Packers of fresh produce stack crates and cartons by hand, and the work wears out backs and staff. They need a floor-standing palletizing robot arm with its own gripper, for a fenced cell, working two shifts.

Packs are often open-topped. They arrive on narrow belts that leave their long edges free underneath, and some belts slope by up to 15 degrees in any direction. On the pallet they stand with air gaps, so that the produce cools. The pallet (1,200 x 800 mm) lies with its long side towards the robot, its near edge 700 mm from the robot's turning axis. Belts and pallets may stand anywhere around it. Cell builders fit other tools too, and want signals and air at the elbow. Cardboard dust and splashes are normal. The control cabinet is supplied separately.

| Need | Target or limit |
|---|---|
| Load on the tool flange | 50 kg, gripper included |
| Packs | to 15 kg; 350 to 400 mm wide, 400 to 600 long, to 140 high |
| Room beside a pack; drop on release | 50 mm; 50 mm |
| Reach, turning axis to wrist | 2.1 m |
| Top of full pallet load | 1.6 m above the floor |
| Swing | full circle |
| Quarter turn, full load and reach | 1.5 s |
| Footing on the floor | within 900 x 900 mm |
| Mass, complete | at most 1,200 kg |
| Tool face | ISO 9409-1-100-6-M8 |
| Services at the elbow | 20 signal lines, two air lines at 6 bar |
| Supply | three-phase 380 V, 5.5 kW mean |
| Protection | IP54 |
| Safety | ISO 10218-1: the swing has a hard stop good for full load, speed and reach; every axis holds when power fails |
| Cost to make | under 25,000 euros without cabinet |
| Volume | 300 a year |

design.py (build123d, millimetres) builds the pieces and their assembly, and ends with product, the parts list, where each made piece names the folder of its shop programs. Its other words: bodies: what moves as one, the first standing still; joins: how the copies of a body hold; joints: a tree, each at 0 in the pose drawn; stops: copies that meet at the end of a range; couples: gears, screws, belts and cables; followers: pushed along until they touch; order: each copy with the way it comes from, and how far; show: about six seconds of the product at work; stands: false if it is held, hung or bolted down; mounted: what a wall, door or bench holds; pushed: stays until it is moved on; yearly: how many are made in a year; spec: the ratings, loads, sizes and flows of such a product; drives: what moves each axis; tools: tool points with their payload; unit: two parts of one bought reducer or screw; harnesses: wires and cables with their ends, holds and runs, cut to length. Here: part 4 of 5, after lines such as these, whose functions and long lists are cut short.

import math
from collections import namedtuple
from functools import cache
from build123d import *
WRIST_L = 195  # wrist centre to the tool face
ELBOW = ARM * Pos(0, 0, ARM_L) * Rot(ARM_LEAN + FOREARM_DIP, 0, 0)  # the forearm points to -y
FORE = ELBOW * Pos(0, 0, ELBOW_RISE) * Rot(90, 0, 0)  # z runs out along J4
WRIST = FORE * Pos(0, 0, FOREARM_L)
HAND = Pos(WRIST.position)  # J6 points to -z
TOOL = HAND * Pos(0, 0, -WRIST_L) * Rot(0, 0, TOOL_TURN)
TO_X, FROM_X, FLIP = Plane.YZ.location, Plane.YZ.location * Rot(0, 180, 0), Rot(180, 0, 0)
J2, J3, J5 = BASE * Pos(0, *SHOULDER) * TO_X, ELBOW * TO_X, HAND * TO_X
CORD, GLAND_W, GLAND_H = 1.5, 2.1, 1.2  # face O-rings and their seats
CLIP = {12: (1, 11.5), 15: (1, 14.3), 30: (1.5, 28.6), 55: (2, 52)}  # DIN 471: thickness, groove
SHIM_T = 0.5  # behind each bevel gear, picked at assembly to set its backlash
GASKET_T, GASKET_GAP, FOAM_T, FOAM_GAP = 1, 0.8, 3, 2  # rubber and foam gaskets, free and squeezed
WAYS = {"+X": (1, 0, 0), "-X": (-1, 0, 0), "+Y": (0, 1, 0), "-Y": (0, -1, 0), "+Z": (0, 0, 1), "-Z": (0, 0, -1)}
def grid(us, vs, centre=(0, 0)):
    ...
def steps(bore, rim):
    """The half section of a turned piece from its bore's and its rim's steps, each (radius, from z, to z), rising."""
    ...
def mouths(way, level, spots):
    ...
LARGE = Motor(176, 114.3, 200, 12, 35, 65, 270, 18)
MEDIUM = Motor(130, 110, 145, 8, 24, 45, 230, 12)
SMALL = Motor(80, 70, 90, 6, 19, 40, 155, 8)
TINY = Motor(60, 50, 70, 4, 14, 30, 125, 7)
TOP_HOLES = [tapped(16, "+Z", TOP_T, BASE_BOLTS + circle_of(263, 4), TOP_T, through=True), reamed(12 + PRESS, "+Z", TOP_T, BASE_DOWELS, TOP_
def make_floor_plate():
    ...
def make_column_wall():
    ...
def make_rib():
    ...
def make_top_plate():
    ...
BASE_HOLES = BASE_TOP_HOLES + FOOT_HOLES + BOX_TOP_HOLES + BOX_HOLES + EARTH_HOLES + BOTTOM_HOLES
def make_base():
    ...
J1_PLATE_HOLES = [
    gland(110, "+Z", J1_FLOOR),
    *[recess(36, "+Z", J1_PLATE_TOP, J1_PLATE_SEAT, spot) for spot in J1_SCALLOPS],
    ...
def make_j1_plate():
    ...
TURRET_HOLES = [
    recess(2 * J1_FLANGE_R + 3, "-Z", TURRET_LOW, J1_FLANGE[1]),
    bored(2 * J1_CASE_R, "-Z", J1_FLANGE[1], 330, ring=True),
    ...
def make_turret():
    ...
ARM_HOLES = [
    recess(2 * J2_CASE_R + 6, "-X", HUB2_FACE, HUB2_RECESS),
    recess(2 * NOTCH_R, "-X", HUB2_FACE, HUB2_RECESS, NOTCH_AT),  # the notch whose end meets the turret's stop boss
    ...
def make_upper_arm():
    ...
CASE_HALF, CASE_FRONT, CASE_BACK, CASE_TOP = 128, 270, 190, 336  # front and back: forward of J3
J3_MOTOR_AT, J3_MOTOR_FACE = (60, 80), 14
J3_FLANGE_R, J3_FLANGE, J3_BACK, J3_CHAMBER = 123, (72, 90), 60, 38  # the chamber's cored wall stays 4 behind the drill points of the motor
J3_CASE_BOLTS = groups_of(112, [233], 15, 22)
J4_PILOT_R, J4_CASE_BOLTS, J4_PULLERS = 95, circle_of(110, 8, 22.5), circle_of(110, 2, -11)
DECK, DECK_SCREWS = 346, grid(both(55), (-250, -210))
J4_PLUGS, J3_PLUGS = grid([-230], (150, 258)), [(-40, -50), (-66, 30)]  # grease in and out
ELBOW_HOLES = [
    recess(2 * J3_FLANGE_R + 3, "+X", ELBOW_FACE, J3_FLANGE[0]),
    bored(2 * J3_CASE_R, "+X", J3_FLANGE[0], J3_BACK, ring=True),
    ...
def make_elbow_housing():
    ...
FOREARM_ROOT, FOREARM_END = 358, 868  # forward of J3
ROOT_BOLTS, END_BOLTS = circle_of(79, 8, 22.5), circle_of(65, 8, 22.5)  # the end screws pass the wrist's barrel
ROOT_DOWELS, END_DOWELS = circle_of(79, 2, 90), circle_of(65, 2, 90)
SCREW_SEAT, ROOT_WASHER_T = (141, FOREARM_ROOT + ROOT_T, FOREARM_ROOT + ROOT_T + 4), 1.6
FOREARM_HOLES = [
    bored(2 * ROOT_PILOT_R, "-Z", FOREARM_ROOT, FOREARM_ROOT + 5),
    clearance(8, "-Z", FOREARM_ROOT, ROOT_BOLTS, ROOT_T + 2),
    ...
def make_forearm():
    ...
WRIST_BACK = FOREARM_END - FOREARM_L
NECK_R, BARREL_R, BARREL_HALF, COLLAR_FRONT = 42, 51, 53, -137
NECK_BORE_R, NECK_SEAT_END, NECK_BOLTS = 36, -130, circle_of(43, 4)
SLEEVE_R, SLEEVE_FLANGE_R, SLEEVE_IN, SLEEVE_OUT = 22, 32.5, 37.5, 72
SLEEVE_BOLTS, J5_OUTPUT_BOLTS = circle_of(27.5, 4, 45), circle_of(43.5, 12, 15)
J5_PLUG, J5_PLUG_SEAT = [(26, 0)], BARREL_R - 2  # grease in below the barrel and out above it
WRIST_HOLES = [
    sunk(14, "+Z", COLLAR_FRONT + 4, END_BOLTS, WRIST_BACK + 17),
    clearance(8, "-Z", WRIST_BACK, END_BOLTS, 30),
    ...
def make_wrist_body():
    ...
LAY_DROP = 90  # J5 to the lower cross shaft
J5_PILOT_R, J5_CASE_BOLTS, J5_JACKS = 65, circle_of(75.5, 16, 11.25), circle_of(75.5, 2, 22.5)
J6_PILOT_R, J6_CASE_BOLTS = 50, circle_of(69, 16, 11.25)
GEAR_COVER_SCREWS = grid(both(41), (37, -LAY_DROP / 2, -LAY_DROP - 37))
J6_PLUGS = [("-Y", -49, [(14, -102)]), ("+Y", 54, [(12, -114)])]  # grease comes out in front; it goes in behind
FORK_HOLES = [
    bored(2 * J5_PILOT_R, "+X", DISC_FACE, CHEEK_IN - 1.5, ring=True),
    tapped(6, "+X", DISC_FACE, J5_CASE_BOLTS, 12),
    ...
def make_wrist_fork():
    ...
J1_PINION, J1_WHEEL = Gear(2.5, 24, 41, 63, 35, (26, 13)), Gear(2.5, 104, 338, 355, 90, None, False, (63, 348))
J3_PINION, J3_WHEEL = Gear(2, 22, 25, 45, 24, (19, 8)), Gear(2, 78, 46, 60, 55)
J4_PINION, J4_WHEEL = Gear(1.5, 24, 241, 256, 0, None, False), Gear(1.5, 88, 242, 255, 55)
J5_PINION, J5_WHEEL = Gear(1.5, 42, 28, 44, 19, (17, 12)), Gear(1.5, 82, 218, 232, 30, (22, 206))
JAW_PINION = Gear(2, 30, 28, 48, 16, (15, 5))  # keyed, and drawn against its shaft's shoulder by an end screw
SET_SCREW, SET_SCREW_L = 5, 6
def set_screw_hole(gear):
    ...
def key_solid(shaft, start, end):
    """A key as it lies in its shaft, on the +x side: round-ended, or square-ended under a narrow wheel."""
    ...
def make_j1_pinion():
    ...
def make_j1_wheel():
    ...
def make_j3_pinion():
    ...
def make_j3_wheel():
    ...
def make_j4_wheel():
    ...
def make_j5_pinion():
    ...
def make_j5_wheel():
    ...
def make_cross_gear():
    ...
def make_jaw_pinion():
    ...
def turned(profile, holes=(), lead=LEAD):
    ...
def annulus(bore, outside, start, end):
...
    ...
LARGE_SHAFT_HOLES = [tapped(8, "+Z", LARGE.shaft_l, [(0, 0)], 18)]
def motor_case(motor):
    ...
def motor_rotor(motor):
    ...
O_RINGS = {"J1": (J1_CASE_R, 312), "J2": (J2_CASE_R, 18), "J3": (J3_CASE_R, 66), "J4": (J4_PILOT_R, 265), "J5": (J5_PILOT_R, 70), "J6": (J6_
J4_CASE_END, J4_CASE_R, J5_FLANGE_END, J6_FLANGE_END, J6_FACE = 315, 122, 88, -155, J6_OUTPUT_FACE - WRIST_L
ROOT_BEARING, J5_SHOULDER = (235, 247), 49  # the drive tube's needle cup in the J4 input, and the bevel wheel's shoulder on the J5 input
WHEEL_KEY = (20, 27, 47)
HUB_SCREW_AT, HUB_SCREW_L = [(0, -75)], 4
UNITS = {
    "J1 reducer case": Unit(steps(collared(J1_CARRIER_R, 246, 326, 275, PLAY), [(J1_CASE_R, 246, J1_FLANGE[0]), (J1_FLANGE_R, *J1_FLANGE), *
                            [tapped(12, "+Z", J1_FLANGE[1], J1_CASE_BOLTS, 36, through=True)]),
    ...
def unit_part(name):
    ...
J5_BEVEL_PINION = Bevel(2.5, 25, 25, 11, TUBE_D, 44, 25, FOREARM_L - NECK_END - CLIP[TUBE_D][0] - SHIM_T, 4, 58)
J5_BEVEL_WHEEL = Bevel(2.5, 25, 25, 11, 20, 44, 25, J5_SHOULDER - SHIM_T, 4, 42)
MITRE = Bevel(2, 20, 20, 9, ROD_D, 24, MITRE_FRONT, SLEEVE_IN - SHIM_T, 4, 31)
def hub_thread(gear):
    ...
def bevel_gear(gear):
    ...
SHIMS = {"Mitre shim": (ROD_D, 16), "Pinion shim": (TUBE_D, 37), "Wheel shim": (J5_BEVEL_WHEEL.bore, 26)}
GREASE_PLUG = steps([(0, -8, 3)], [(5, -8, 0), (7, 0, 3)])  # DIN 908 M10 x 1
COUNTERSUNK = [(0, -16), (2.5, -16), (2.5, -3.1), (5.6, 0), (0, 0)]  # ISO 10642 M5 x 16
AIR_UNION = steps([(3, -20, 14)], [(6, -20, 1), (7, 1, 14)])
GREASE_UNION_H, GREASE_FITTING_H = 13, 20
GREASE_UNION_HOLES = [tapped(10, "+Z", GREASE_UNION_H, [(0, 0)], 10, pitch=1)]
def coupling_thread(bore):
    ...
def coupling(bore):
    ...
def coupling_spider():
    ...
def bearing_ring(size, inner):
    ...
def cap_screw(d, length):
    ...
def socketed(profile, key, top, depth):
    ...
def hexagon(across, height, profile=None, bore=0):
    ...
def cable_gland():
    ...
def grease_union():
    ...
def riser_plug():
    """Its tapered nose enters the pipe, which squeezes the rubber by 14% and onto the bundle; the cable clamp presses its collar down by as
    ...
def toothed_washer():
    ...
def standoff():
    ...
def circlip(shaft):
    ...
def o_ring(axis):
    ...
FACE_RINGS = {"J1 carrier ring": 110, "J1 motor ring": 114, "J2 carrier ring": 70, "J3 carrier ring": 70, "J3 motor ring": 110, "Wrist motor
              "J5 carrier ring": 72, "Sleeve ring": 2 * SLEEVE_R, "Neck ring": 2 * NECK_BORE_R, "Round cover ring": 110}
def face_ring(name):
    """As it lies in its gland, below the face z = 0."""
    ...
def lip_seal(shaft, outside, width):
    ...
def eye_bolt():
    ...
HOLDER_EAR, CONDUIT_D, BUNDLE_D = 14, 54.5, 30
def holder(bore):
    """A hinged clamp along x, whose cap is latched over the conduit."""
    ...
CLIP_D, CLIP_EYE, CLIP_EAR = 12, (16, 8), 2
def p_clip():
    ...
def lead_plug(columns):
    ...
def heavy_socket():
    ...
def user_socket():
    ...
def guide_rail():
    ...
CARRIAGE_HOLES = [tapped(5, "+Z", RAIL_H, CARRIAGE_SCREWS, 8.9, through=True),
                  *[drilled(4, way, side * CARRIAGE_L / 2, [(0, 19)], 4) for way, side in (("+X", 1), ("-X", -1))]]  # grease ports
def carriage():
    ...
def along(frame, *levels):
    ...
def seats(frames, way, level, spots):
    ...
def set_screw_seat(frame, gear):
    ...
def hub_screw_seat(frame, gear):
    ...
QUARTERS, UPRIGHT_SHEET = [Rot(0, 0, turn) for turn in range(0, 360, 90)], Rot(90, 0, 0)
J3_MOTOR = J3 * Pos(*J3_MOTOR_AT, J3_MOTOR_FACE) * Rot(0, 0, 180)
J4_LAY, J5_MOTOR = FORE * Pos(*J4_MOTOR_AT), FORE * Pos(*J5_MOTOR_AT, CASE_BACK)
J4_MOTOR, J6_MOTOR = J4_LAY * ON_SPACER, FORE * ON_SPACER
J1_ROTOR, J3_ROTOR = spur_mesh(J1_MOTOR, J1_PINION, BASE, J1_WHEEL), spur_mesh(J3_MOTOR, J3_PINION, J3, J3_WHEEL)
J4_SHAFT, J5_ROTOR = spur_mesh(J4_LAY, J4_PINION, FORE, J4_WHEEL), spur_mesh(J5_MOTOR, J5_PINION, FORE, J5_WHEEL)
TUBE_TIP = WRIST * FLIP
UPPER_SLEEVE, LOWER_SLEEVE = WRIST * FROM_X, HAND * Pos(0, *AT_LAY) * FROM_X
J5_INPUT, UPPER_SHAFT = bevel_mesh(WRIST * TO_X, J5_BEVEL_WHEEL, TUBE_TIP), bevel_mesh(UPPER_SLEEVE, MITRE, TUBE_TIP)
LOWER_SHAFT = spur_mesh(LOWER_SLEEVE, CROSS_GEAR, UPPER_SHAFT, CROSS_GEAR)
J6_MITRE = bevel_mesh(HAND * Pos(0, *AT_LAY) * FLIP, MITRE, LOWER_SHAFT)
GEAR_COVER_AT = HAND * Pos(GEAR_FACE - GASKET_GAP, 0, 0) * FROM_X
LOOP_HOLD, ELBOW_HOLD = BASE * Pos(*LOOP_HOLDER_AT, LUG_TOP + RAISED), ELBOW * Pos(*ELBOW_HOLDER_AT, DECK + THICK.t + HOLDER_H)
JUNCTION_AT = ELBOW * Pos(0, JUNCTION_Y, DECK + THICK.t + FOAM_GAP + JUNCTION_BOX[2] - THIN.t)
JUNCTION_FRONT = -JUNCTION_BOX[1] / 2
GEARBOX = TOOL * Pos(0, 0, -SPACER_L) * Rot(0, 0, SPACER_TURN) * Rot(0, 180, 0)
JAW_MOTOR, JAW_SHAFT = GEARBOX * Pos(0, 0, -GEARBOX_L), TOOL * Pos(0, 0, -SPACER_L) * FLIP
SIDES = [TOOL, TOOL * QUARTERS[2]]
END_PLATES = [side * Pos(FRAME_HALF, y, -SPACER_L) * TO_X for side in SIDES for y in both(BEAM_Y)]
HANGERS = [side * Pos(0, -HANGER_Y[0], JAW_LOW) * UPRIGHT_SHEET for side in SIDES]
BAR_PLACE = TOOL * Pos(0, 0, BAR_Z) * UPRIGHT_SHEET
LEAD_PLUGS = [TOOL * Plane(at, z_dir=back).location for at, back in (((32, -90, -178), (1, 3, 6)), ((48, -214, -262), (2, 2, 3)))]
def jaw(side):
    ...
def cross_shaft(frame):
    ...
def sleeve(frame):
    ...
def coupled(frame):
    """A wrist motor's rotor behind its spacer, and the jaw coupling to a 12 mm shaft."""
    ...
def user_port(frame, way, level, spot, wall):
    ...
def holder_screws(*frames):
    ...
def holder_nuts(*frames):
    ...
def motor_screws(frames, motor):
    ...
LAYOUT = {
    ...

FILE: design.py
    "elbow": {
        "Elbow housing": [ELBOW], "J3 reducer case": [J3], "J3 O-ring": along(J3, O_RINGS["J3"][1]), "J3 case screw": seats(J3, "+Z", J3_FLANGE[1], J3_CASE_BOLTS),
        "J3 motor": [J3_MOTOR], "J3 motor ring": [J3_MOTOR * FLIP], "J3 motor screw": motor_screws(J3_MOTOR, MEDIUM),
        "J4 reducer case": [FORE], "J4 O-ring": along(FORE, O_RINGS["J4"][1]), "J4 case screw": seats(FORE, "+Z", J4_CASE_END, J4_CASE_BOLTS),
        "Wrist motor": [J4_MOTOR, J5_MOTOR, J6_MOTOR], "Wrist motor screw": motor_screws(J5_MOTOR, SMALL),
        "Wrist motor ring": [frame * FLIP for frame in (J4_MOTOR, J5_MOTOR, J6_MOTOR, *along(FORE, CASE_BACK), *along(J4_LAY, CASE_BACK))],
        "Motor spacer": [J4_MOTOR, J6_MOTOR], "J4 motor screw": motor_screws(J4_MOTOR, SMALL), "J6 motor screw": motor_screws(J6_MOTOR, SMALL),
        "Pinion sleeve": [J4_LAY], "Pinion sleeve screw": seats(J4_LAY, "+Z", PINION_SEAT, PINION_BOLTS), "Pinion bearing outer": along(J4_LAY, *PINION_BEARINGS),
        "Grease plug": seats(ELBOW, "-X", J3_MOTOR_FACE, J3_PLUGS) + seats(ELBOW, "-X", 6 - CASE_HALF, J4_PLUGS),
        "J4 zero plate": [FORE * Pos(J4_CASE_R - 1.5, 0, 283) * TO_X], "Zero screw": seats(FORE, "+X", J4_CASE_R - 1.5 + THIN.t, UNITS["J4 reducer case"].holes[-1].spots),
        "Deck plate": along(ELBOW, DECK), "Deck screw": seats(ELBOW, "+Z", DECK + THICK.t, DECK_SCREWS), "Junction gasket": [ELBOW * Pos(0, JUNCTION_Y, DECK + THICK.t)],
        "Junction box": [JUNCTION_AT], "Junction screw": seats(JUNCTION_AT, "+Z", 2 * THIN.t - JUNCTION_BOX[2], JUNCTION_SCREWS),
        **user_port(JUNCTION_AT, "-Y", JUNCTION_FRONT, (JUNCTION_SOCKET, JUNCTION_PORT_Z), THIN.t),
        "Air union": seats(JUNCTION_AT, "-Y", JUNCTION_FRONT, JUNCTION_HOLES[2].spots), "Union nut": seats(JUNCTION_AT, "+Y", JUNCTION_FRONT + THIN.t, JUNCTION_HOLES[2].spots),
        "Cable gland": seats(JUNCTION_AT, "+Y", -JUNCTION_FRONT, JUNCTION_HOLES[3].spots), "Gland nut": seats(JUNCTION_AT, "-Y", -JUNCTION_FRONT - THIN.t, JUNCTION_HOLES[3].spots),
        "Conduit holder": [ELBOW_HOLD], "Holder screw": holder_screws(ELBOW_HOLD), "Holder nut": holder_nuts(ELBOW_HOLD)},
    "J3 gear": {"J3 reducer input": [J3], "J3 wheel": [J3], "Wheel circlip": along(J3, J3_WHEEL.start - CLIP[55][0])},
    "J3 rotor": {"J3 rotor": [J3_ROTOR], "J3 pinion": [J3_ROTOR], "Set screw": set_screw_seat(J3_ROTOR, J3_PINION)},
    "J4 gear": {"J4 reducer input": [FORE], "J4 wheel": [FORE], "Root bearing": along(FORE, ROOT_BEARING[0]), "Wheel circlip": along(FORE, J4_WHEEL.start - CLIP[55][0])},
    "J4 rotor": {**coupled(J4_SHAFT), "J4 pinion": [J4_SHAFT], "Small key": along(J4_SHAFT, ROD_KEYS[0][1]), "Pinion bearing inner": along(J4_SHAFT, *PINION_BEARINGS),
                 "Pinion circlip": along(J4_SHAFT, PINION_BEARINGS[0] - CLIP[JOURNAL_D][0])},
    "J5 rotor": {"Wrist rotor": [J5_ROTOR], "J5 pinion": [J5_ROTOR], "Set screw": set_screw_seat(J5_ROTOR, J5_PINION)},
    "J6 rotor": {**coupled(FORE), "Drive rod": [FORE],
                 "Mitre gear": [TUBE_TIP], "Mitre screw": hub_screw_seat(TUBE_TIP, MITRE), "Mitre shim": along(TUBE_TIP, MITRE.back),
                 "Small key": along(FORE, *(key[1] for key in ROD_KEYS)), "Thrust washer": along(FORE, TUBE_START - THRUST_GAP, TUBE_END)},
    "J5 tube": {
        "Drive tube": [FORE], "J5 wheel": [FORE], "Bevel pinion": [TUBE_TIP], "Tube key": along(FORE, *(key[1] for key in TUBE_KEYS)), "Pinion shim": along(TUBE_TIP, J5_BEVEL_PINION.back),
        "Needle bearing": along(FORE, TUBE_START, TUBE_END - NEEDLE_L), "Steady bearing": along(FORE, TUBE_START + STEADY_DEPTH - STEADY_L, TUBE_END - STEADY_DEPTH),
        "Neck bearing inner": along(FORE, FRONT_BEARING, REAR_BEARING), "Hub screw": hub_screw_seat(TUBE_TIP, J5_BEVEL_PINION),
        "Tube circlip": along(FORE, *(face - CLIP[TUBE_D][0] * (side < 0) for face, side in TUBE_CLIPS))},
    "forearm": {
        "J4 carrier ring": seats(FORE, "-Z", J4_OUTPUT_FACE, [(0, 0)]), "J5 carrier ring": along(J5, BARREL_HALF), "Sleeve ring": along(UPPER_SLEEVE, BARREL_HALF),
        "J4 reducer carrier": [FORE], "Forearm adapter": [FORE], "Adapter screw": seats(FORE, "+Z", 345, J4_OUTPUT_BOLTS), "Root seal": seats(FORE, "-Z", ADAPTER_SEAL, [(0, 0)]),
        "Forearm dowel": seats(FORE, "+Z", J4_OUTPUT_FACE - 10, J4_DOWELS) + seats(FORE, "+Z", FOREARM_ROOT - 12, ROOT_DOWELS) + seats(WRIST, "-Z", WRIST_BACK + 10, END_DOWELS),
        "Neck sleeve": [FORE], "Neck screw": seats(FORE, "-Z", NECK_START, NECK_BOLTS), "Neck ring": seats(FORE, "-Z", FOREARM_END, [(0, 0)]), "Neck seal": along(FORE, NECK_START),
        "J4 zero plate": [FORE * Pos(ADAPTER_FLAT, 0, 350) * TO_X * QUARTERS[2]], "Zero screw": seats(FORE, "+X", ADAPTER_FLAT + THIN.t, ADAPTER_HOLES[-1].spots),
        "Forearm": [FORE], "Forearm washer": seats(FORE, "+Z", SCREW_SEAT[1], ROOT_BOLTS), "Forearm screw": seats(FORE, "+Z", SCREW_SEAT[1] + ROOT_WASHER_T, ROOT_BOLTS),
        "Grease plug": seats(WRIST, "+Y", J5_PLUG_SEAT, J5_PLUG) + seats(WRIST, "-Y", -J5_PLUG_SEAT, J5_PLUG),
        "Wrist body": [WRIST], "Wrist screw": seats(WRIST, "+Z", WRIST_BACK + 17, END_BOLTS), "Neck bearing outer": along(FORE, FRONT_BEARING, REAR_BEARING),
        "J5 reducer carrier": [WRIST * TO_X], "J5 carrier screw": seats(WRIST, "+X", 87, J5_OUTPUT_BOLTS),
        **sleeve(UPPER_SLEEVE), "Fork bearing inner": along(UPPER_SLEEVE, SLEEVE_OUT - 10)},
    "J5 input": {"J5 reducer input": [J5_INPUT], "Bevel wheel": [J5_INPUT], "Wheel key": [J5_INPUT], "Wheel shim": along(J5_INPUT, J5_BEVEL_WHEEL.back),
                 "Hub screw": hub_screw_seat(J5_INPUT, J5_BEVEL_WHEEL)},
    "upper cross shaft": cross_shaft(UPPER_SHAFT),
    "fork": {
        "Wrist fork": [HAND], "J5 reducer case": [J5], "J5 O-ring": along(J5, O_RINGS["J5"][1]), "J5 case screw": seats(J5, "+Z", J5_FLANGE_END, J5_CASE_BOLTS),
        "Round cover": [J5], "Round cover ring": along(J5, J5_CASE_END + GLAND_H), "Round cover screw": seats(J5, "+Z", J5_CASE_END + 5, ROUND_COVER_SCREWS),
        **sleeve(LOWER_SLEEVE), "Fork bearing outer": along(UPPER_SLEEVE, SLEEVE_OUT - 10),
        "Gear cover": [GEAR_COVER_AT], "Gear gasket": along(GEAR_COVER_AT, -GASKET_GAP), "Gear cover screw": seats(GEAR_COVER_AT, "+Z", GEAR_COVER_T, GEAR_COVER_SCREWS),
        "Grease plug": [seats(HAND, *plug)[0] for plug in J6_PLUGS] + seats(GEAR_COVER_AT, "+Z", GEAR_COVER_T, GEAR_PLUGS),
        "J6 reducer case": [HAND], "J6 O-ring": along(HAND, O_RINGS["J6"][1]), "J6 case screw": seats(HAND, "-Z", J6_FLANGE_END, J6_CASE_BOLTS)},
    "lower cross shaft": cross_shaft(LOWER_SHAFT),
    "J6 input": {"J6 reducer input": [J6_MITRE * FLIP * Pos(0, 0, LAY_DROP)], "Mitre gear": [J6_MITRE], "Mitre screw": hub_screw_seat(J6_MITRE, MITRE),
                 "Mitre shim": along(J6_MITRE, MITRE.back), "Small key": along(J6_MITRE, MITRE_KEY)},
    "tool": {
        "J6 reducer carrier": along(TOOL, WRIST_L), "Tool flange": [TOOL], "Flange screw": seats(TOOL, "-Z", 11, J6_OUTPUT_BOLTS), "Tool dowel": seats(TOOL, "+Z", -10, TOOL_DOWEL),
        "Spacer cap": [TOOL], "Tool screw": seats(TOOL, "-Z", -16, TOOL_BOLTS), "Spacer tube": [TOOL * Rot(0, 0, SPACER_TURN)], "Cap screw": seats(TOOL, "+Z", -8, CAP_SCREWS),
        "Gripper frame": along(TOOL, FRAME_LOW), "Frame screw": seats(TOOL, "-Z", FRAME_LOW, SPACER_SCREWS), "Flange dowel": seats(TOOL, "-Z", J6_OUTPUT_FACE + 10, J6_DOWEL),
        "Frame dowel": seats(TOOL, "+Z", -SPACER_L - 10, FRAME_DOWELS) + seats([side * Pos(0, BEAM_Y, 0) for side in SIDES], "-Z", FRAME_LOW + 10, BEAM_DOWELS),
        "Gearbox case": [GEARBOX], "Gearbox screw": seats(GEARBOX, "+Z", FRAME_T, GEARBOX_BOLTS), "Jaw motor": [JAW_MOTOR], "Jaw motor screw": motor_screws(JAW_MOTOR, TINY),
        "Rail beam": [side * Pos(0, BEAM_Y, FRAME_LOW - BEAM_H) for side in SIDES], "Beam screw": seats(TOOL, "+Z", FRAME_LOW + 9, FRAME_TOP_SCREWS[:8]),
        "Guide rail": [side * Pos(0, RAIL_Y, JAW_TOP + RAIL_H) * FLIP for side in SIDES], "Rail screw": seats(SIDES, "-Z", JAW_TOP + RAIL_H - 9.7, grid(RAIL_SCREWS, [RAIL_Y])),
        "End plate": END_PLATES, "End screw": seats(END_PLATES, "+Z", THICK.t, END_PLATE_HOLES[0].spots),
        "Post": [side * Pos(0, POST_Y, JAW_TOP) for side in SIDES], "Post screw": seats(TOOL, "+Z", FRAME_LOW + 9, FRAME_TOP_SCREWS[8:]), "Centre plate": along(TOOL, JAW_LOW),
        "Hanger": HANGERS, "Hanger screw": seats(SIDES, "+Z", JAW_TOP, HANGER_SCREWS),
        "Hold-down bar": [BAR_PLACE], "Bar screw": seats(HANGERS, "+Z", HANGER_WALL, BAR_AT), "Bar ring": along(BAR_PLACE, -54, 44),
        "Lead plug": LEAD_PLUGS[:1], "Encoder plug": LEAD_PLUGS[1:]},
    "jaw rotor": {"Jaw rotor": [JAW_MOTOR], "Gearbox input": [GEARBOX], "Hub screw": seats(GEARBOX, "-Y", -TINY.shaft / 2 - HUB_SCREW_L, HUB_SCREW_AT)},
    "jaw pinion": {"Gearbox output": [JAW_SHAFT], "Jaw pinion": [JAW_SHAFT], "End washer": [JAW_SHAFT], "Jaw pinion screw": along(JAW_SHAFT, JAW_PINION.end + END_WASHER_T)},
    "right jaw": jaw(SIDES[0]),
    "left jaw": jaw(SIDES[1]),
}


def placed(piece, shape):
    return [place * shape for body in LAYOUT.values() for place in body.get(piece, [])]


def copies(piece, body=None):
    owners = [name for name, pieces in LAYOUT.items() for _ in pieces.get(piece, [])]
    return [f"{piece}-{k + 1}" for k, owner in enumerate(owners) if body in (None, owner)]


WHITE, BLACK, STEEL, DARK, ZINC = "#e9eae2 paint", "black paint", "ground steel", "blackened steel", "zinc steel"
BRIGHT, ANODISED, BRUSHED = "polished aluminium", "anodised aluminium", "brushed stainless steel"
SCREWS = {  # ISO 4762, class 12.9, tightened to torque with threadlocker (that of class 8.8 on and in aluminium): thread, length, finish
    "Base screw": (16, 50, DARK), "J1 plate screw": (12, 55, WHITE), "J1 carrier screw": (12, 45, DARK), "Turret screw": (12, 75, WHITE), "Dog screw": (10, 25, WHITE),
    "J1 wheel screw": (6, 18, DARK), "Large motor screw": (12, 35, DARK), "J2 case screw": (10, 45, DARK), "J2 input screw": (8, 80, DARK), "J2 arm screw": (10, 40, WHITE),
    "J2 arm big screw": (12, 40, WHITE), "J3 arm screw": (10, 30, WHITE), "J3 case screw": (8, 30, DARK), "J3 motor screw": (8, 25, DARK), "J4 case screw": (8, 55, WHITE),
    "Wrist motor screw": (6, 16, DARK), "J6 motor screw": (6, 90, DARK), "Adapter screw": (8, 35, DARK), "Forearm screw": (8, 30, WHITE), "Wrist screw": (8, 35, DARK),
    "J5 carrier screw": (6, 45, DARK), "J5 case screw": (6, 20, WHITE), "Round cover screw": (4, 12, WHITE), "Sleeve screw": (4, 30, DARK), "Gear cover screw": (4, 12, WHITE),
    "J6 case screw": (5, 16, WHITE), "Flange screw": (6, 16, DARK), "Zero screw": (4, 8, ZINC), "Holder screw": (6, 60, DARK), "Bracket screw": (6, 12, ZINC),
    "Panel screw": (6, 16, ZINC), "Socket screw": (4, 10, ZINC), "Board screw": (3, 6, ZINC), "Battery cover screw": (5, 12, WHITE), "Earth screw": (6, 10, ZINC),
    "Deck screw": (6, 12, ZINC), "Junction screw": (4, 8, ZINC), "Tool screw": (8, 30, DARK), "Cap screw": (5, 25, ZINC), "Frame screw": (6, 30, ZINC),
    "Gearbox screw": (5, 25, ZINC), "Jaw motor screw": (4, 16, ZINC), "Beam screw": (6, 20, ZINC), "Rail screw": (4, 20, DARK), "Post screw": (6, 80, ZINC),
    "Hanger screw": (6, 25, ZINC), "Bar screw": (8, 25, ZINC), "Carriage screw": (5, 14, ZINC), "Finger screw": (6, 16, ZINC), "Rack screw": (6, 55, ZINC),
    "Clip screw": (6, 12, ZINC), "Earth stud": (6, 12, ZINC), "Stop screw": (10, 55, DARK), "Cable arm screw": (8, 16, ZINC), "Neck screw": (5, 20, DARK),
    "J4 motor screw": (6, 90, DARK), "Pinion sleeve screw": (4, 20, DARK), "Jaw pinion screw": (5, 16, DARK), "Bottom screw": (5, 12, DARK), "User screw": (3, 12, ZINC),
    "Blanking screw": (6, 10, WHITE),
}
DOWELS = {"Base dowel": (12, 32), "Hub dowel": (10, 30), "Forearm dowel": (8, 20), "Flange dowel": (6, 20), "Tool dowel": (8, 20), "Frame dowel": (6, 20), "Rack dowel": (6, 55),
          "Stop dowel": (12, 32)}  # ISO 2338; the stop's are hardened


def screws(name):
    return placed(name, cap_screw(*SCREWS[name][:2]))


def dowels(name):
    d, length = DOWELS[name]
    return placed(name, turned(annulus(0, d, 0, length), lead=d / 10))


if __name__ == "__main__":
    assembly = Compound(children=[
        *placed("Floor plate", make_floor_plate()),  # Floor plate
        *placed("Column wall", make_column_wall()),  # Column wall
        *placed("Rib", make_rib()),  # Rib
        *placed("Top plate", make_top_plate()),  # Top plate
        *placed("Base", make_base()),  # Base
        *placed("J1 plate", make_j1_plate()),  # J1 plate
        *placed("Cable tube", make_cable_tube()),  # Cable tube
        *placed("J1 zero plate", make_j1_zero_plate()),  # J1 zero plate
        *placed("Connector plate", make_connector_plate()),  # Connector plate
        *placed("Battery board", make_battery_board()),  # Battery board
        *placed("Battery cover", make_battery_cover()),  # Battery cover
        *placed("Turret", make_turret()),  # Turret
        *placed("Stop dog", make_stop_dog()),  # Stop dog
        *placed("Holder bracket", make_holder_bracket()),  # Holder bracket
        *placed("J1 wheel", make_j1_wheel()),  # J1 wheel
        *placed("J1 pinion", make_j1_pinion()),  # J1 pinion
        *placed("Upper arm", make_upper_arm()),  # Upper arm
        *placed("Elbow housing", make_elbow_housing()),  # Elbow housing
        *placed("Motor spacer", make_motor_spacer()),  # Motor spacer
        *placed("J4 zero plate", make_j4_zero_plate()),  # J4 zero plate
        *placed("Deck plate", make_deck_plate()),  # Deck plate
        *placed("Junction box", make_junction_box()),  # Junction box
        *placed("J3 wheel", make_j3_wheel()),  # J3 wheel
        *placed("J3 pinion", make_j3_pinion()),  # J3 pinion
        *placed("J4 wheel", make_j4_wheel()),  # J4 wheel
        *placed("J4 pinion", make_j4_pinion()),  # J4 pinion
        *placed("J5 wheel", make_j5_wheel()),  # J5 wheel
        *placed("J5 pinion", make_j5_pinion()),  # J5 pinion
        *placed("Drive tube", make_drive_tube()),  # Drive tube
        *placed("Neck sleeve", make_neck_sleeve()),  # Neck sleeve
        *placed("Drive rod", make_drive_rod()),  # Drive rod
        *placed("Cable arm", make_cable_arm()),  # Cable arm
        *placed("Forearm adapter", make_forearm_adapter()),  # Forearm adapter
        *placed("Forearm", make_forearm()),  # Forearm
        *placed("Wrist body", make_wrist_body()),  # Wrist body
        *placed("Wrist fork", make_wrist_fork()),  # Wrist fork
        *placed("Bearing sleeve", make_bearing_sleeve()),  # Bearing sleeve
        *placed("Cross shaft", make_cross_shaft()),  # Cross shaft
        *placed("Cross spacer", make_cross_spacer()),  # Cross spacer
        *placed("Cross gear", make_cross_gear()),  # Cross gear
        *placed("Round cover", make_round_cover()),  # Round cover
        *placed("Gear cover", make_gear_cover()),  # Gear cover
        *placed("Tool flange", make_tool_flange()),  # Tool flange
        *placed("Spacer cap", make_spacer_cap()),  # Spacer cap
        *placed("Spacer tube", make_spacer_tube()),  # Spacer tube
        *placed("Gripper frame", make_gripper_frame()),  # Gripper frame
        *placed("Rail beam", make_rail_beam()),  # Rail beam
        *placed("End plate", make_end_plate()),  # End plate
        *placed("Post", make_post()),  # Post
        *placed("Centre plate", make_centre_plate()),  # Centre plate
        *placed("Hanger", make_hanger()),  # Hanger
        *placed("Hold-down bar", make_hold_down_bar()),  # Hold-down bar
        *placed("Jaw plate", make_jaw_plate()),  # Jaw plate
        *placed("Rack riser", make_rack_riser()),  # Rack riser
        *placed("Jaw pinion", make_jaw_pinion()),  # Jaw pinion
        *placed("Rack", make_rack()),  # Rack
        *placed("Finger", make_finger()),  # Finger
        *placed("Finger gusset", make_finger_gusset()),  # Finger gusset
        *placed("Gear gasket", make_gear_gasket()),  # Gear gasket
        *placed("Thrust washer", make_thrust_washer()),  # Thrust washer
        *placed("Loop bracket", make_holder_bracket()),  # Loop bracket
        *placed("Stop guide", make_stop_guide()),  # Stop guide
        *placed("Stop pin", make_stop_pin()),  # Stop pin
        *placed("Tube liner", make_tube_liner()),  # Tube liner
        *placed("Battery gasket", make_battery_gasket()),  # Battery gasket
        *placed("Junction gasket", make_junction_gasket()),  # Junction gasket
        *placed("Panel gasket", make_panel_gasket()),  # Panel gasket
        *placed("Stop buffer", make_stop_buffer()),  # Stop buffer
        *placed("Riser foot", make_riser_foot()),  # Riser foot
        *placed("Riser tube", make_riser_tube()),  # Riser tube
        *placed("Bottom cover", make_bottom_cover()),  # Bottom cover
        *placed("Bottom gasket", make_bottom_gasket()),  # Bottom gasket
        *placed("Pinion sleeve", make_pinion_sleeve()),  # Pinion sleeve
        *placed("End washer", make_end_washer()),  # End washer
        *placed("Large motor", motor_case(LARGE)),  # Large motor
        *placed("Large rotor", motor_rotor(LARGE)),  # Large rotor
        *placed("J3 motor", motor_case(MEDIUM)),  # J3 motor
        *placed("J3 rotor", motor_rotor(MEDIUM)),  # J3 rotor
        *placed("Wrist motor", motor_case(SMALL)),  # Wrist motor
        *placed("Wrist rotor", motor_rotor(SMALL)),  # Wrist rotor
        *placed("Jaw motor", motor_case(TINY)),  # Jaw motor
        *placed("Jaw rotor", motor_rotor(TINY)),  # Jaw rotor
        *placed("J1 reducer case", unit_part("J1 reducer case")),  # J1 reducer case
        *placed("J1 reducer carrier", unit_part("J1 reducer carrier")),  # J1 reducer carrier
        *placed("J1 reducer input", unit_part("J1 reducer input")),  # J1 reducer input
        *placed("J2 reducer case", unit_part("J2 reducer case")),  # J2 reducer case
        *placed("J2 reducer carrier", unit_part("J2 reducer carrier")),  # J2 reducer carrier
        *placed("J2 reducer input", unit_part("J2 reducer input")),  # J2 reducer input
        *placed("J3 reducer case", unit_part("J3 reducer case")),  # J3 reducer case
        *placed("J3 reducer carrier", unit_part("J3 reducer carrier")),  # J3 reducer carrier
        *placed("J3 reducer input", unit_part("J3 reducer input")),  # J3 reducer input
        *placed("J4 reducer case", unit_part("J4 reducer case")),  # J4 reducer case
        *placed("J4 reducer carrier", unit_part("J4 reducer carrier")),  # J4 reducer carrier
        *placed("J4 reducer input", unit_part("J4 reducer input")),  # J4 reducer input
        *placed("J5 reducer case", unit_part("J5 reducer case")),  # J5 reducer case
        *placed("J5 reducer carrier", unit_part("J5 reducer carrier")),  # J5 reducer carrier
        *placed("J5 reducer input", unit_part("J5 reducer input")),  # J5 reducer input
        *placed("J6 reducer case", unit_part("J6 reducer case")),  # J6 reducer case
        *placed("J6 reducer carrier", unit_part("J6 reducer carrier")),  # J6 reducer carrier
        *placed("J6 reducer input", unit_part("J6 reducer input")),  # J6 reducer input
        *placed("Gearbox case", unit_part("Gearbox case")),  # Gearbox case
        *placed("Gearbox input", unit_part("Gearbox input")),  # Gearbox input
        *placed("Gearbox output", unit_part("Gearbox output")),  # Gearbox output
        *placed("J1 O-ring", o_ring("J1")),  # J1 O-ring
        *placed("J2 O-ring", o_ring("J2")),  # J2 O-ring
        *placed("J3 O-ring", o_ring("J3")),  # J3 O-ring
        *placed("J4 O-ring", o_ring("J4")),  # J4 O-ring
        *placed("J5 O-ring", o_ring("J5")),  # J5 O-ring
        *placed("J6 O-ring", o_ring("J6")),  # J6 O-ring
        *placed("Bevel pinion", bevel_gear(J5_BEVEL_PINION)),  # Bevel pinion
        *placed("Bevel wheel", bevel_gear(J5_BEVEL_WHEEL)),  # Bevel wheel
        *placed("Mitre gear", bevel_gear(MITRE)),  # Mitre gear
        *placed("Coupling", coupling(ROD_D)),  # Coupling
        *placed("Motor hub", coupling(SMALL.shaft)),  # Motor hub
        *placed("Coupling spider", coupling_spider()),  # Coupling spider
        *placed("Cross bearing inner", bearing_ring("6001", inner=True)),  # Cross bearing inner
        *placed("Cross bearing outer", bearing_ring("6001", inner=False)),  # Cross bearing outer
        *placed("Pinion bearing inner", bearing_ring("6002", inner=True)),  # Pinion bearing inner
        *placed("Pinion bearing outer", bearing_ring("6002", inner=False)),  # Pinion bearing outer
        *placed("Neck bearing inner", bearing_ring("6006", inner=True)),  # Neck bearing inner
        *placed("Neck bearing outer", bearing_ring("6006", inner=False)),  # Neck bearing outer
        *placed("Fork bearing inner", bearing_ring("6813", inner=True)),  # Fork bearing inner
        *placed("Fork bearing outer", bearing_ring("6813", inner=False)),  # Fork bearing outer
        *placed("Root bearing", turned(annulus(TUBE_D + 0.04, 37, 0, 12), lead=0.3)),  # Root bearing
        *placed("Needle bearing", turned(annulus(ROD_D + 0.04, 18, 0, NEEDLE_L), lead=0.3)),  # Needle bearing
        *placed("Steady bearing", turned(annulus(ROD_D + 0.04, 16, 0, STEADY_L), lead=0.3)),  # Steady bearing
        *placed("Root seal", lip_seal(TUBE_D, 47, 7)),  # Root seal
        *placed("Neck seal", lip_seal(TUBE_D, 55, 7)),  # Neck seal
        *placed("Mitre shim", turned(annulus(*SHIMS["Mitre shim"], 0, SHIM_T), lead=0)),  # Mitre shim
        *placed("Pinion shim", turned(annulus(*SHIMS["Pinion shim"], 0, SHIM_T), lead=0)),  # Pinion shim
        *placed("Wheel shim", turned(annulus(*SHIMS["Wheel shim"], 0, SHIM_T), lead=0)),  # Wheel shim
        *placed("Tube seal", lip_seal(70, 90, 10)),  # Tube seal
        *placed("J2 seal", lip_seal(50, 72, 8)),  # J2 seal
        *placed("Small key", key_solid(ROD_D, 0, ROD_KEY_L)),  # Small key
        *placed("Tube key", key_solid(TUBE_D, 0, TUBE_KEY_L)),  # Tube key
        *placed("Wheel key", key_solid(*WHEEL_KEY)),  # Wheel key
        *placed("Wheel circlip", circlip(55)),  # Wheel circlip
        *placed("Tube circlip", circlip(TUBE_D)),  # Tube circlip
        *placed("Cross circlip", circlip(ROD_D)),  # Cross circlip
        *placed("Pinion circlip", circlip(JOURNAL_D)),  # Pinion circlip
        *placed("Eye bolt", eye_bolt()),  # Eye bolt
        *placed("Cable holder", holder(BUNDLE_D)),  # Cable holder
        *placed("Conduit holder", holder(CONDUIT_D)),  # Conduit holder
        *placed("Heavy socket", heavy_socket()),  # Heavy socket
        *placed("User socket", user_socket()),  # User socket
        *placed("Socket nut", hexagon(5.5, 2.4, bore=3)),  # Socket nut
        *placed("Air union", hexagon(17, 5, AIR_UNION, 4.5)),  # Air union
        *placed("Union nut", hexagon(15, 2.5, bore=12)),  # Union nut
        *placed("Earth nut", hexagon(10, 5.2, bore=6)),  # Earth nut
        *placed("Cable gland", cable_gland()),  # Cable gland
        *placed("Gland nut", hexagon(32, 6, bore=25)),  # Gland nut
        *placed("Riser plug", riser_plug()),  # Riser plug

        *placed("Grease fitting", hexagon(14, 8, steps([(0, -8, GREASE_FITTING_H)], [(5, -8, 1), (6.8, 1, GREASE_FITTING_H)]), 6)),  # Grease fitting
        *placed("Grease union", grease_union()),  # Grease union
        *placed("Grease nut", hexagon(17, 4, bore=14)),  # Grease nut
        *placed("Standoff", standoff()),  # Standoff
        *placed("Grease plug", socketed(GREASE_PLUG, 5, 3, 5)),  # Grease plug
        *placed("Set screw", socketed(annulus(0, SET_SCREW, -SET_SCREW_L, 0), 2.5, 0, 2.3)),  # Set screw
        *placed("End screw", socketed(COUNTERSUNK, 3, 0, 2)),  # End screw
        *dowels("Base dowel"),  # Base dowel
        *dowels("Hub dowel"),  # Hub dowel
        *dowels("Forearm dowel"),  # Forearm dowel
        *dowels("Flange dowel"),  # Flange dowel
        *dowels("Tool dowel"),  # Tool dowel
        *dowels("Frame dowel"),  # Frame dowel
        *dowels("Rack dowel"),  # Rack dowel
        *dowels("Stop dowel"),  # Stop dowel
        *placed("Guide rail", guide_rail()),  # Guide rail
        *placed("Carriage", carriage()),  # Carriage
        *placed("Bar ring", turned(annulus(40.8, 54, 0, 10), lead=1.5)),  # Bar ring
        *placed("Cable clip", p_clip()),  # Cable clip
        *placed("Lead plug", lead_plug(3)),  # Lead plug
        *placed("Encoder plug", lead_plug(4)),  # Encoder plug
        *placed("Hub screw", socketed(annulus(0, 4, -4, 0), 2, 0, 1.5)),  # Hub screw
        *placed("Earth washer", toothed_washer()),  # Earth washer
        *placed("J1 carrier ring", face_ring("J1 carrier ring")),  # J1 carrier ring
        *placed("J1 motor ring", face_ring("J1 motor ring")),  # J1 motor ring
        *placed("J2 carrier ring", face_ring("J2 carrier ring")),  # J2 carrier ring
        *placed("J3 carrier ring", face_ring("J3 carrier ring")),  # J3 carrier ring
        *placed("J3 motor ring", face_ring("J3 motor ring")),  # J3 motor ring
        *placed("Wrist motor ring", face_ring("Wrist motor ring")),  # Wrist motor ring
        *placed("J4 carrier ring", face_ring("J4 carrier ring")),  # J4 carrier ring
        *placed("J5 carrier ring", face_ring("J5 carrier ring")),  # J5 carrier ring
        *placed("Sleeve ring", face_ring("Sleeve ring")),  # Sleeve ring
        *placed("Neck ring", face_ring("Neck ring")),  # Neck ring
        *placed("Round cover ring", face_ring("Round cover ring")),  # Round cover ring
        *placed("Mitre screw", socketed(annulus(0, MITRE.screw, -HUB_SCREW_L, 0), 2, 0, 1.5)),  # Mitre screw
        *placed("Holder nut", hexagon(10, 5.2, bore=6)),  # Holder nut
        *placed("Forearm washer", turned(annulus(8.4, 16, 0, ROOT_WASHER_T), lead=0)),  # Forearm washer
        *screws("Base screw"),  # Base screw
        *screws("J1 plate screw"),  # J1 plate screw
        *screws("J1 carrier screw"),  # J1 carrier screw
        *screws("Turret screw"),  # Turret screw
        *screws("Dog screw"),  # Dog screw
        *screws("J1 wheel screw"),  # J1 wheel screw
        *screws("Large motor screw"),  # Large motor screw
        *screws("J2 case screw"),  # J2 case screw
        *screws("J2 input screw"),  # J2 input screw
        *screws("J2 arm screw"),  # J2 arm screw
        *screws("J2 arm big screw"),  # J2 arm big screw
        *screws("J3 arm screw"),  # J3 arm screw
        *screws("J3 case screw"),  # J3 case screw
        *screws("J3 motor screw"),  # J3 motor screw
        *screws("J4 case screw"),  # J4 case screw
        *screws("Wrist motor screw"),  # Wrist motor screw
        *screws("J6 motor screw"),  # J6 motor screw
        *screws("Adapter screw"),  # Adapter screw
        *screws("Forearm screw"),  # Forearm screw
        *screws("Wrist screw"),  # Wrist screw
        *screws("J5 carrier screw"),  # J5 carrier screw
        *screws("J5 case screw"),  # J5 case screw
        *screws("Round cover screw"),  # Round cover screw
        *screws("Sleeve screw"),  # Sleeve screw
        *screws("Gear cover screw"),  # Gear cover screw
        *screws("J6 case screw"),  # J6 case screw
        *screws("Flange screw"),  # Flange screw
        *screws("Zero screw"),  # Zero screw
        *screws("Holder screw"),  # Holder screw
        *screws("Bracket screw"),  # Bracket screw
        *screws("Panel screw"),  # Panel screw
        *screws("Socket screw"),  # Socket screw
        *screws("Board screw"),  # Board screw
        *screws("Battery cover screw"),  # Battery cover screw
        *screws("Earth screw"),  # Earth screw
        *screws("Deck screw"),  # Deck screw
        *screws("Junction screw"),  # Junction screw
        *screws("Tool screw"),  # Tool screw
        *screws("Cap screw"),  # Cap screw
        *screws("Frame screw"),  # Frame screw
        *screws("Gearbox screw"),  # Gearbox screw
        *screws("Jaw motor screw"),  # Jaw motor screw
        *screws("Beam screw"),  # Beam screw
        *screws("Rail screw"),  # Rail screw
        *screws("Post screw"),  # Post screw
        *screws("Hanger screw"),  # Hanger screw
        *screws("Bar screw"),  # Bar screw
        *screws("Carriage screw"),  # Carriage screw
        *screws("Finger screw"),  # Finger screw
        *screws("Rack screw"),  # Rack screw
        *screws("Clip screw"),  # Clip screw
        *screws("Earth stud"),  # Earth stud
        *screws("Stop screw"),  # Stop screw
        *screws("Cable arm screw"),  # Cable arm screw
        *screws("Neck screw"),  # Neck screw
        *screws("J4 motor screw"),  # J4 motor screw
        *screws("Pinion sleeve screw"),  # Pinion sleeve screw
        *screws("Jaw pinion screw"),  # Jaw pinion screw
        *screws("Bottom screw"),  # Bottom screw
        *screws("User screw"),  # User screw
        *screws("Blanking screw"),  # Blanking screw
    ])


# ---------------------------------------------------------------- Parts list
S235, DC01, C45, GEAR_STEEL = "mild steel S235", "steel DC01", "steel C45", "case-hardening steel 16MnCr5"
IRON, ALLOY, STAINLESS, SHAFTING = "ductile iron", "aluminium 6061-T6", "stainless steel 304", "hardened shaft steel"


def threads(features):
    return [{"male": False, "d": hole.d, "pitch": hole.pitch, "from": mouth.position, "to": (mouth * Pos(0, 0, -hole.depth)).position}
            for hole in features if hole.pitch for mouth in mouths(hole.way, hole.level, hole.spots)]


def thread(male, d, pitch, start, end):
    return {"male": male, "d": d, "pitch": pitch, "from": [0, 0, start], "to": [0, 0, end]}


def made(folder, material, finish, holes=()):
    return {"folder": folder, "material": material, "finish": finish, "threads": threads(holes)}


def bought(name, finish, grams, material="steel", tapping=()):
    return {"bought": name, "finish": finish, "material": material, "grams": grams, "threads": list(tapping)}


def servo(case, rotor, name, case_grams, rotor_grams, holes=()):
    name = f"AC servo motor {name}, with 24 V brake, 17-bit multi-turn encoder and shaft seal"
    return {case: bought(name, BLACK, case_grams), rotor: bought(name, STEEL, rotor_grams, tapping=threads(holes))}


def reducer(axis, name, finish, *grams):
    parts = [part for part in UNITS if part.startswith(axis)]
    return {part: bought(name, look, mass, tapping=threads(UNITS[part].holes)) for part, look, mass in zip(parts, (finish, STEEL, STEEL), grams)}


RAIL_SET = "profile rail and carriage 15, flanged, 560 long, 11.4 kN"
JAW_SERVO = servo("Jaw motor", "Jaw rotor", "60 flange, 230 V, 400 W, 1.27 N m, 3000 rpm, flying leads and plugs", 1300, 400)
PIECES = {
    "Floor plate": made("floor_plate", S235, WHITE), "Column wall": made("column_wall", S235, WHITE), "Rib": made("rib", S235, WHITE),
    "Top plate": made("top_plate", S235, WHITE, TOP_HOLES), "Base": made("base", IRON, WHITE, BASE_HOLES), "J1 plate": made("j1_plate", IRON, WHITE, J1_PLATE_HOLES),
    "Cable tube": made("cable_tube", C45, "hard chrome"), "J1 zero plate": made("j1_zero_plate", DC01, BLACK),
    "Connector plate": made("connector_plate", S235, WHITE, PANEL_HOLES), "Battery board": made("battery_board", "FR4", "green plastic"),
    "Battery cover": made("battery_cover", DC01, WHITE), "Turret": made("turret", IRON, WHITE, TURRET_HOLES), "Stop dog": made("stop_dog", "alloy steel 42CrMo4", WHITE),
    "Holder bracket": made("holder_bracket", S235, BLACK, BRACKET_HOLES), "J1 wheel": made("j1_wheel", GEAR_STEEL, STEEL),
    "J1 pinion": made("j1_pinion", GEAR_STEEL, STEEL, set_screw_hole(J1_PINION)), "Upper arm": made("upper_arm", IRON, WHITE, ARM_HOLES),
    "Elbow housing": made("elbow_housing", IRON, WHITE, ELBOW_HOLES), "Motor spacer": made("motor_spacer", ALLOY, "black anodised aluminium", MOTOR_SPACER_HOLES),
    "J4 zero plate": made("j4_zero_plate", DC01, BLACK), "Deck plate": made("deck_plate", S235, BLACK, DECK_HOLES), "Junction box": made("junction_box", DC01, BLACK),
    "J3 wheel": made("j3_wheel", GEAR_STEEL, STEEL), "J3 pinion": made("j3_pinion", GEAR_STEEL, STEEL, set_screw_hole(J3_PINION)),
    "J4 wheel": made("j4_wheel", GEAR_STEEL, STEEL), "J4 pinion": made("j4_pinion", GEAR_STEEL, STEEL),
    "J5 wheel": made("j5_wheel", GEAR_STEEL, STEEL), "J5 pinion": made("j5_pinion", GEAR_STEEL, STEEL, set_screw_hole(J5_PINION)), "Drive tube": made("drive_tube", SHAFTING, STEEL),
    "Neck sleeve": made("neck_sleeve", C45, STEEL), "Drive rod": made("drive_rod", SHAFTING, STEEL),
    "Cable arm": made("cable_arm", S235, BLACK), "Forearm adapter": made("forearm_adapter", "aluminium 7075-T6", WHITE, ADAPTER_HOLES),
    "Forearm": made("forearm", "aluminium A356", WHITE, FOREARM_HOLES), "Wrist body": made("wrist_body", IRON, WHITE, WRIST_HOLES),
    "Wrist fork": made("wrist_fork", IRON, WHITE, FORK_HOLES), "Bearing sleeve": made("bearing_sleeve", C45, STEEL), "Cross shaft": made("cross_shaft", C45, STEEL),
    "Cross spacer": made("cross_spacer", C45, STEEL), "Cross gear": made("cross_gear", GEAR_STEEL, STEEL), "Round cover": made("round_cover", ALLOY, WHITE),
    "Gear cover": made("gear_cover", S235, WHITE), "Tool flange": made("tool_flange", "alloy steel 42CrMo4", "blackened steel", TOOL_FLANGE_HOLES),
    "Spacer cap": made("spacer_cap", ALLOY, BRIGHT), "Spacer tube": made("spacer_tube", ALLOY, BRIGHT, SPACER_TUBE_HOLES),
    "Gripper frame": made("gripper_frame", ALLOY, ANODISED, FRAME_HOLES), "Rail beam": made("rail_beam", ALLOY, ANODISED, BEAM_HOLES),
    "End plate": made("end_plate", STAINLESS, BRUSHED), "Post": made("post", ALLOY, ANODISED), "Centre plate": made("centre_plate", ALLOY, ANODISED, CENTRE_HOLES),
    "Hanger": made("hanger", ALLOY, ANODISED, HANGER_HOLES), "Hold-down bar": made("hold_down_bar", ALLOY, BRIGHT, BAR_HOLES),
    "Jaw plate": made("jaw_plate", ALLOY, ANODISED, JAW_HOLES), "Rack riser": made("rack_riser", ALLOY, ANODISED),
    "Jaw pinion": made("jaw_pinion", GEAR_STEEL, STEEL), "Rack": made("rack", C45, "blackened steel"), "Finger": made("finger", STAINLESS, BRUSHED),
    "Finger gusset": made("finger_gusset", STAINLESS, BRUSHED), "Gear gasket": made("gear_gasket", "rubber NBR", "black rubber"),
    "Thrust washer": made("thrust_washer", "phosphor bronze", "bronze"),
    "Loop bracket": made("holder_bracket", S235, "#1c2878 paint", BRACKET_HOLES),
    "Stop guide": made("stop_guide", C45, WHITE), "Stop pin": made("stop_pin", "alloy steel 42CrMo4", DARK), "Tube liner": made("tube_liner", "acetal (POM)", "black plastic"),
    "Battery gasket": made("battery_gasket", "foam", "black rubber"), "Junction gasket": made("junction_gasket", "foam", "black rubber"),  # closed-cell
    "Panel gasket": made("panel_gasket", "rubber NBR", "black rubber"), "Stop buffer": made("stop_buffer", S235, DARK),
    "Riser foot": made("riser_foot", "PVC", "black plastic"), "Riser tube": made("riser_tube", "PVC", "black plastic"),
    "Bottom cover": made("bottom_cover", DC01, BLACK), "Bottom gasket": made("bottom_gasket", "foam", "black rubber"),
    "Pinion sleeve": made("pinion_sleeve", C45, STEEL), "End washer": made("end_washer", C45, DARK),
    **servo("Large motor", "Large rotor", "180 flange, 400 V, 4.4 kW, 28 N m, 3000 rpm at most", 18500, 7500, LARGE_SHAFT_HOLES),
    **servo("J3 motor", "J3 rotor", "130 flange, 400 V, 2.3 kW, 15 N m, 3000 rpm at most", 9600, 3600),
    **servo("Wrist motor", "Wrist rotor", "80 flange, 400 V, 1 kW, 3.2 N m, 5000 rpm at most", 2900, 900),
    **JAW_SERVO, "Lead plug": bought("Mini-Fit 2x3 plug housing, 600 V 9 A", "white plastic", 3, "PA6"), "Encoder plug": bought("Mini-Fit 2x4 plug housing", "white plastic", 4, "PA6"),
    **reducer("J1", "hollow cycloidal reducer, 347 flange, 34.86 to 1, 1960 N m, with main bearings and seal", DARK, 22000, 32000, 1600),
    **reducer("J2", "cycloidal reducer, 322 flange, 192.75 to 1, 4900 N m, with main bearings and seal", DARK, 13000, 42000, 1500),
    **reducer("J3", "hollow cycloidal reducer, 246 flange, 41 to 1, 1700 N m, with main bearings and seal", DARK, 5800, 15200, 900),
    **reducer("J4", "hollow cycloidal reducer, 244 flange, 32.54 to 1, 490 N m, with main bearings and seal", WHITE, 9000, 5000, 600),
    **reducer("J5", "cycloidal reducer, 168 flange, 62 to 1, 412 N m, with main bearings, paired input bearings and seal", WHITE, 2000, 2600, 300),
    **reducer("J6", "cycloidal reducer, 150 flange, 59 to 1, 167 N m, with main bearings, paired input bearings and seal", WHITE, 1900, 1900, 100),
    **reducer("Gearbox", "planetary gearbox 60, 20 to 1, 40 N m", "grey steel", 1100, 100, 200),
    **{name: bought(f"stock mitre gear, module {gear.module}, {gear.teeth} teeth, carburised, bore {gear.bore} keyed", DARK, grams, tapping=threads(hub_thread(gear)))
       for name, gear, grams in (("Bevel pinion", J5_BEVEL_PINION, 340), ("Bevel wheel", J5_BEVEL_WHEEL, 300), ("Mitre gear", MITRE, 95))},
    **{name: bought(f"hub of a backlash-free jaw coupling, size 19, bore {bore} keyed, 21 N m", STEEL, grams, tapping=threads(coupling_thread(bore)))
       for name, bore, grams in (("Coupling", ROD_D, 245), ("Motor hub", SMALL.shaft, 210))},
    "Coupling spider": bought("spider of a backlash-free jaw coupling, size 19, 98 Shore A, oil-resistant", "red plastic", 10, "TPU"),
    **{f"Cross bearing {ring}": {"bought": "BEARING 6001"} for ring in ("inner", "outer")},
    **{f"Pinion bearing {ring}": {"bought": "BEARING 6002"} for ring in ("inner", "outer")},
    **{f"Neck bearing {ring}": bought("ball bearing 6006, 30 x 55 x 13, 13.8 kN", STEEL, 58, "bearing steel") for ring in ("inner", "outer")},
    **{f"Fork bearing {ring}": bought("sealed ball bearing 6813-2RS, 65 x 85 x 10, 11.9 kN", STEEL, 63, "bearing steel") for ring in ("inner", "outer")},
    "Root bearing": bought("drawn cup needle bearing HK3012, 30 x 37 x 12", STEEL, 23, "bearing steel"),
    "Needle bearing": bought("sealed drawn cup needle bearing HK1214-RS, 12 x 18 x 14", STEEL, 10, "bearing steel"),
    "Steady bearing": bought("drawn cup needle bearing HK1210, 12 x 16 x 10, greased", STEEL, 4.6, "bearing steel"),
    **{name: bought(f"shim ring {bore} x {outside} x {SHIM_T}", STEEL, round((outside ** 2 - bore ** 2) / 320, 1)) for name, (bore, outside) in SHIMS.items()},
    **{f"{axis} O-ring": bought(f"O-ring {round(0.98 * (2 * radius - 3.2))} x 2, NBR", "black rubber", round(radius / 42, 1), "rubber NBR")
       for axis, (radius, _) in O_RINGS.items()},  # stretched 2% into their grooves
    **{name: bought(f"O-ring {bore} x {CORD}, NBR", "black rubber", round(bore / 140, 1), "rubber NBR") for name, bore in FACE_RINGS.items()},
    "Tube seal": bought("rotary shaft seal 70 x 90 x 10, type A, nbr", "black rubber", 50, "rubber"),
    "J2 seal": bought("rotary shaft seal 50 x 72 x 8, type A, nbr", "black rubber", 35, "rubber"),
    "Root seal": bought("rotary shaft seal 30 x 47 x 7, type A, nbr", "black rubber", 14, "rubber"),
    "Neck seal": bought("rotary shaft seal 30 x 55 x 7, type A, nbr", "black rubber", 20, "rubber"),
    "Small key": bought(f"round-ended feather key 4 x 4 x {ROD_KEY_L}", STEEL, 2.4, C45), "Tube key": bought(f"round-ended feather key 8 x 7 x {TUBE_KEY_L}", STEEL, 7, C45),
    "Wheel key": bought("round-ended feather key 6 x 6 x 20", STEEL, 5.3, C45),
    **{name: {**bought(f"shaft circlip DIN 471 {d} x {CLIP[d][0]}", DARK, round(d * d / 280, 1), "spring steel"), "flexible": True}
       for name, d in (("Wheel circlip", 55), ("Tube circlip", TUBE_D), ("Cross circlip", ROD_D), ("Pinion circlip", JOURNAL_D))},
    "Eye bolt": bought("eye bolt DIN580 M12, 340 kg, steel C15E, zinc-plated", ZINC, 180, tapping=[thread(True, 12, 1.75, 0, -20.5)]),
    "Grease plug": bought("screw plug DIN908 M10x1, steel, hexagon socket 5, with its sealing ring", ZINC, 7, tapping=[thread(True, 10, 1, 0, -8)]),
    "Cable holder": bought(f"hinged cable clamp, {BUNDLE_D} mm", "black plastic", 130, "PA6"), "Conduit holder": bought("hinged conduit holder, size 48", "black plastic", 100, "PA6"),
    "Cable clip": bought(f"rubber-lined steel cable clip, {CLIP_D} mm", ZINC, 9),
    "Heavy socket": bought("heavy-duty bulkhead connector, size 16 B, 40 crimp contacts and a leading earth contact, 500 V 16 A", "grey paint", 240, "aluminium"),
    "User socket": bought("circular panel connector with a square flange, 26 solder pins, IP65", BLACK, 45, "zinc"), "Socket nut": {"bought": "ISO4032 M3"},
    "Cable gland": bought("cable gland M25 x 1.5, nylon, IP68, with a sealing insert for six cables of 5 to 6 mm", "black plastic", 19, "PA6", [thread(True, 25, 1.5, 0, -10)]),
    "Gland nut": bought("hex lock nut M25x1.5, nylon, 32 across flats, 6 high", "black plastic", 2.8, "PA6", [thread(False, 25, 1.5, 6, 0)]),
    "Grease fitting": bought("straight push-in fitting for 8 mm tube, M10 x 1, with its sealing ring, 16 bar", "nickel", 18, "brass", [thread(True, 10, 1, 0, -8)]),
    "Grease union": bought("push-in bulkhead union for 8 mm tube, M14 x 1, with a female port, 16 bar", "nickel", 42, "brass", [thread(True, 14, 1, 0, -16), *threads(GREASE_UNION_HOLES)]),
    "Grease nut": bought("hex lock nut M14x1, 17 across flats, 4 high", "nickel", 3, "brass", [thread(False, 14, 1, 4, 0)]),
    "Air union": bought("push-in bulkhead union for 6 mm tube, M12 x 1, 10 bar", "nickel", 20, "brass", [thread(True, 12, 1, 0, -16)]),
    "Union nut": bought("hex lock nut M12x1, 15 across flats, 2.5 high", "nickel", 2, "brass", [thread(False, 12, 1, 2.5, 0)]),
    "Standoff": bought("brass spacer post M3, 8 high, with a stud of 6", "brass", 2, "brass", [thread(True, 3, 0.5, 0, -6), thread(False, 3, 0.5, 8, 2)]),
    "Riser plug": bought("split rubber sealing plug for a 50 mm pipe and one cable bundle", "black rubber", 28, "rubber NBR"),
    "Bar ring": bought("rubber buffer ring 42 x 54 x 10", "black rubber", 11, "rubber NBR"),
    "Guide rail": bought(RAIL_SET, STEEL, 810, "bearing steel"), "Carriage": bought(RAIL_SET, "dark grey steel", 170, "bearing steel", threads(CARRIAGE_HOLES)),
    "Earth washer": bought("toothed lock washer DIN 6797 A, 6.4 x 11 x 0.7", ZINC, 0.3, "spring steel"),
    "Earth nut": {"bought": "ISO4032 M6"}, "Set screw": {"bought": "ISO4026 M5x6"}, "Hub screw": {"bought": "ISO4026 M4x4"}, "Mitre screw": {"bought": "ISO4026 M4x4"},
    "Holder nut": {"bought": "ISO4032 M6"},
    "End screw": {"bought": "ISO10642 M5x16", "finish": ZINC}, "Forearm washer": {"bought": "ISO7089 M8", "finish": WHITE},  # 300 HV
    **{name: {"bought": f"ISO2338 {d}x{length}"} for name, (d, length) in DOWELS.items()},
    "Stop dowel": bought("hardened dowel pin 12 m6 x 32, steel, ISO 8734", STEEL, 28, "hardened steel, 60 HRC"),
    **{name: {"bought": f"ISO4762 M{d}x{length}", "finish": finish} for name, (d, length, finish) in SCREWS.items()},
}

JOINS = [
    *[[part, plate_, "weld"] for part in copies("Column wall") + copies("Rib") for plate_ in ("Floor plate-1", "Top plate-1")],  # MAG fillets
    *[[f"Column wall-{k + 1}", f"Column wall-{(k + 1) % 4 + 1}", "weld"] for k in range(4)],
    *[[f"Rib-{k + 1}", f"Column wall-{(k // 2 + 3) % 4 + 1}", "weld"] for k in range(8)],
    *[[gusset, finger, "weld"] for gusset, finger in zip(copies("Finger gusset"), copies("Finger"))],  # TIG fillets
    ["Riser tube-1", "Riser foot-1", "glue"],  # solvent cement
    *[[a, b, "press"] for a, b in [
        ("Cable tube-1", "J1 plate-1"), ("Tube seal-1", "Turret-1"), ("J2 seal-1", "Turret-1"), ("Tool dowel-1", "Tool flange-1"),
        ("Root bearing-1", "J4 reducer input-1"), ("Root seal-1", "Forearm adapter-1"), ("Neck seal-1", "Neck sleeve-1"),
        ("Fork bearing inner-1", "Bearing sleeve-1"), ("Fork bearing outer-1", "Wrist fork-1"), ("Riser foot-1", "Turret-1"), ("Riser plug-1", "Riser tube-1"),
        *[(cup, "Stop guide-1") for cup in copies("Stop buffer")], *[(pin, "Base-1") for pin in copies("Stop dowel")], *[(ring, "Pinion sleeve-1") for ring in copies("Pinion bearing outer")],
        *[(ring, "Drive tube-1") for ring in copies("Needle bearing") + copies("Steady bearing")], *[(bush, "Cable tube-1") for bush in copies("Tube liner")],
        *[(pin, "Top plate-1") for pin in copies("Base dowel")], ("Hub dowel-1", "J2 reducer carrier-1"), ("Hub dowel-2", "J3 reducer carrier-1"), ("Flange dowel-1", "J6 reducer carrier-1"),
        *[(pin, ("J4 reducer carrier-1", "Forearm adapter-1", "Wrist body-1")[k // 2]) for k, pin in enumerate(copies("Forearm dowel"))],
        *[(pin, "Gripper frame-1") for pin in copies("Frame dowel")], *[(pin, f"Jaw plate-{k // 2 + 1}") for k, pin in enumerate(copies("Rack dowel"))],
        *[(ring, "Neck sleeve-1") for ring in copies("Neck bearing outer")], *[(ring, "Hold-down bar-1") for ring in copies("Bar ring")],
        *[(ring, f"Bearing sleeve-{k // 2 + 1}") for k, ring in enumerate(copies("Cross bearing outer"))]]],
]


# ---------------------------------------------------------------- Order of assembly
def axis_of(frame, way="+Z"):
    return (frame * Pos(*WAYS[way])).position - frame.position
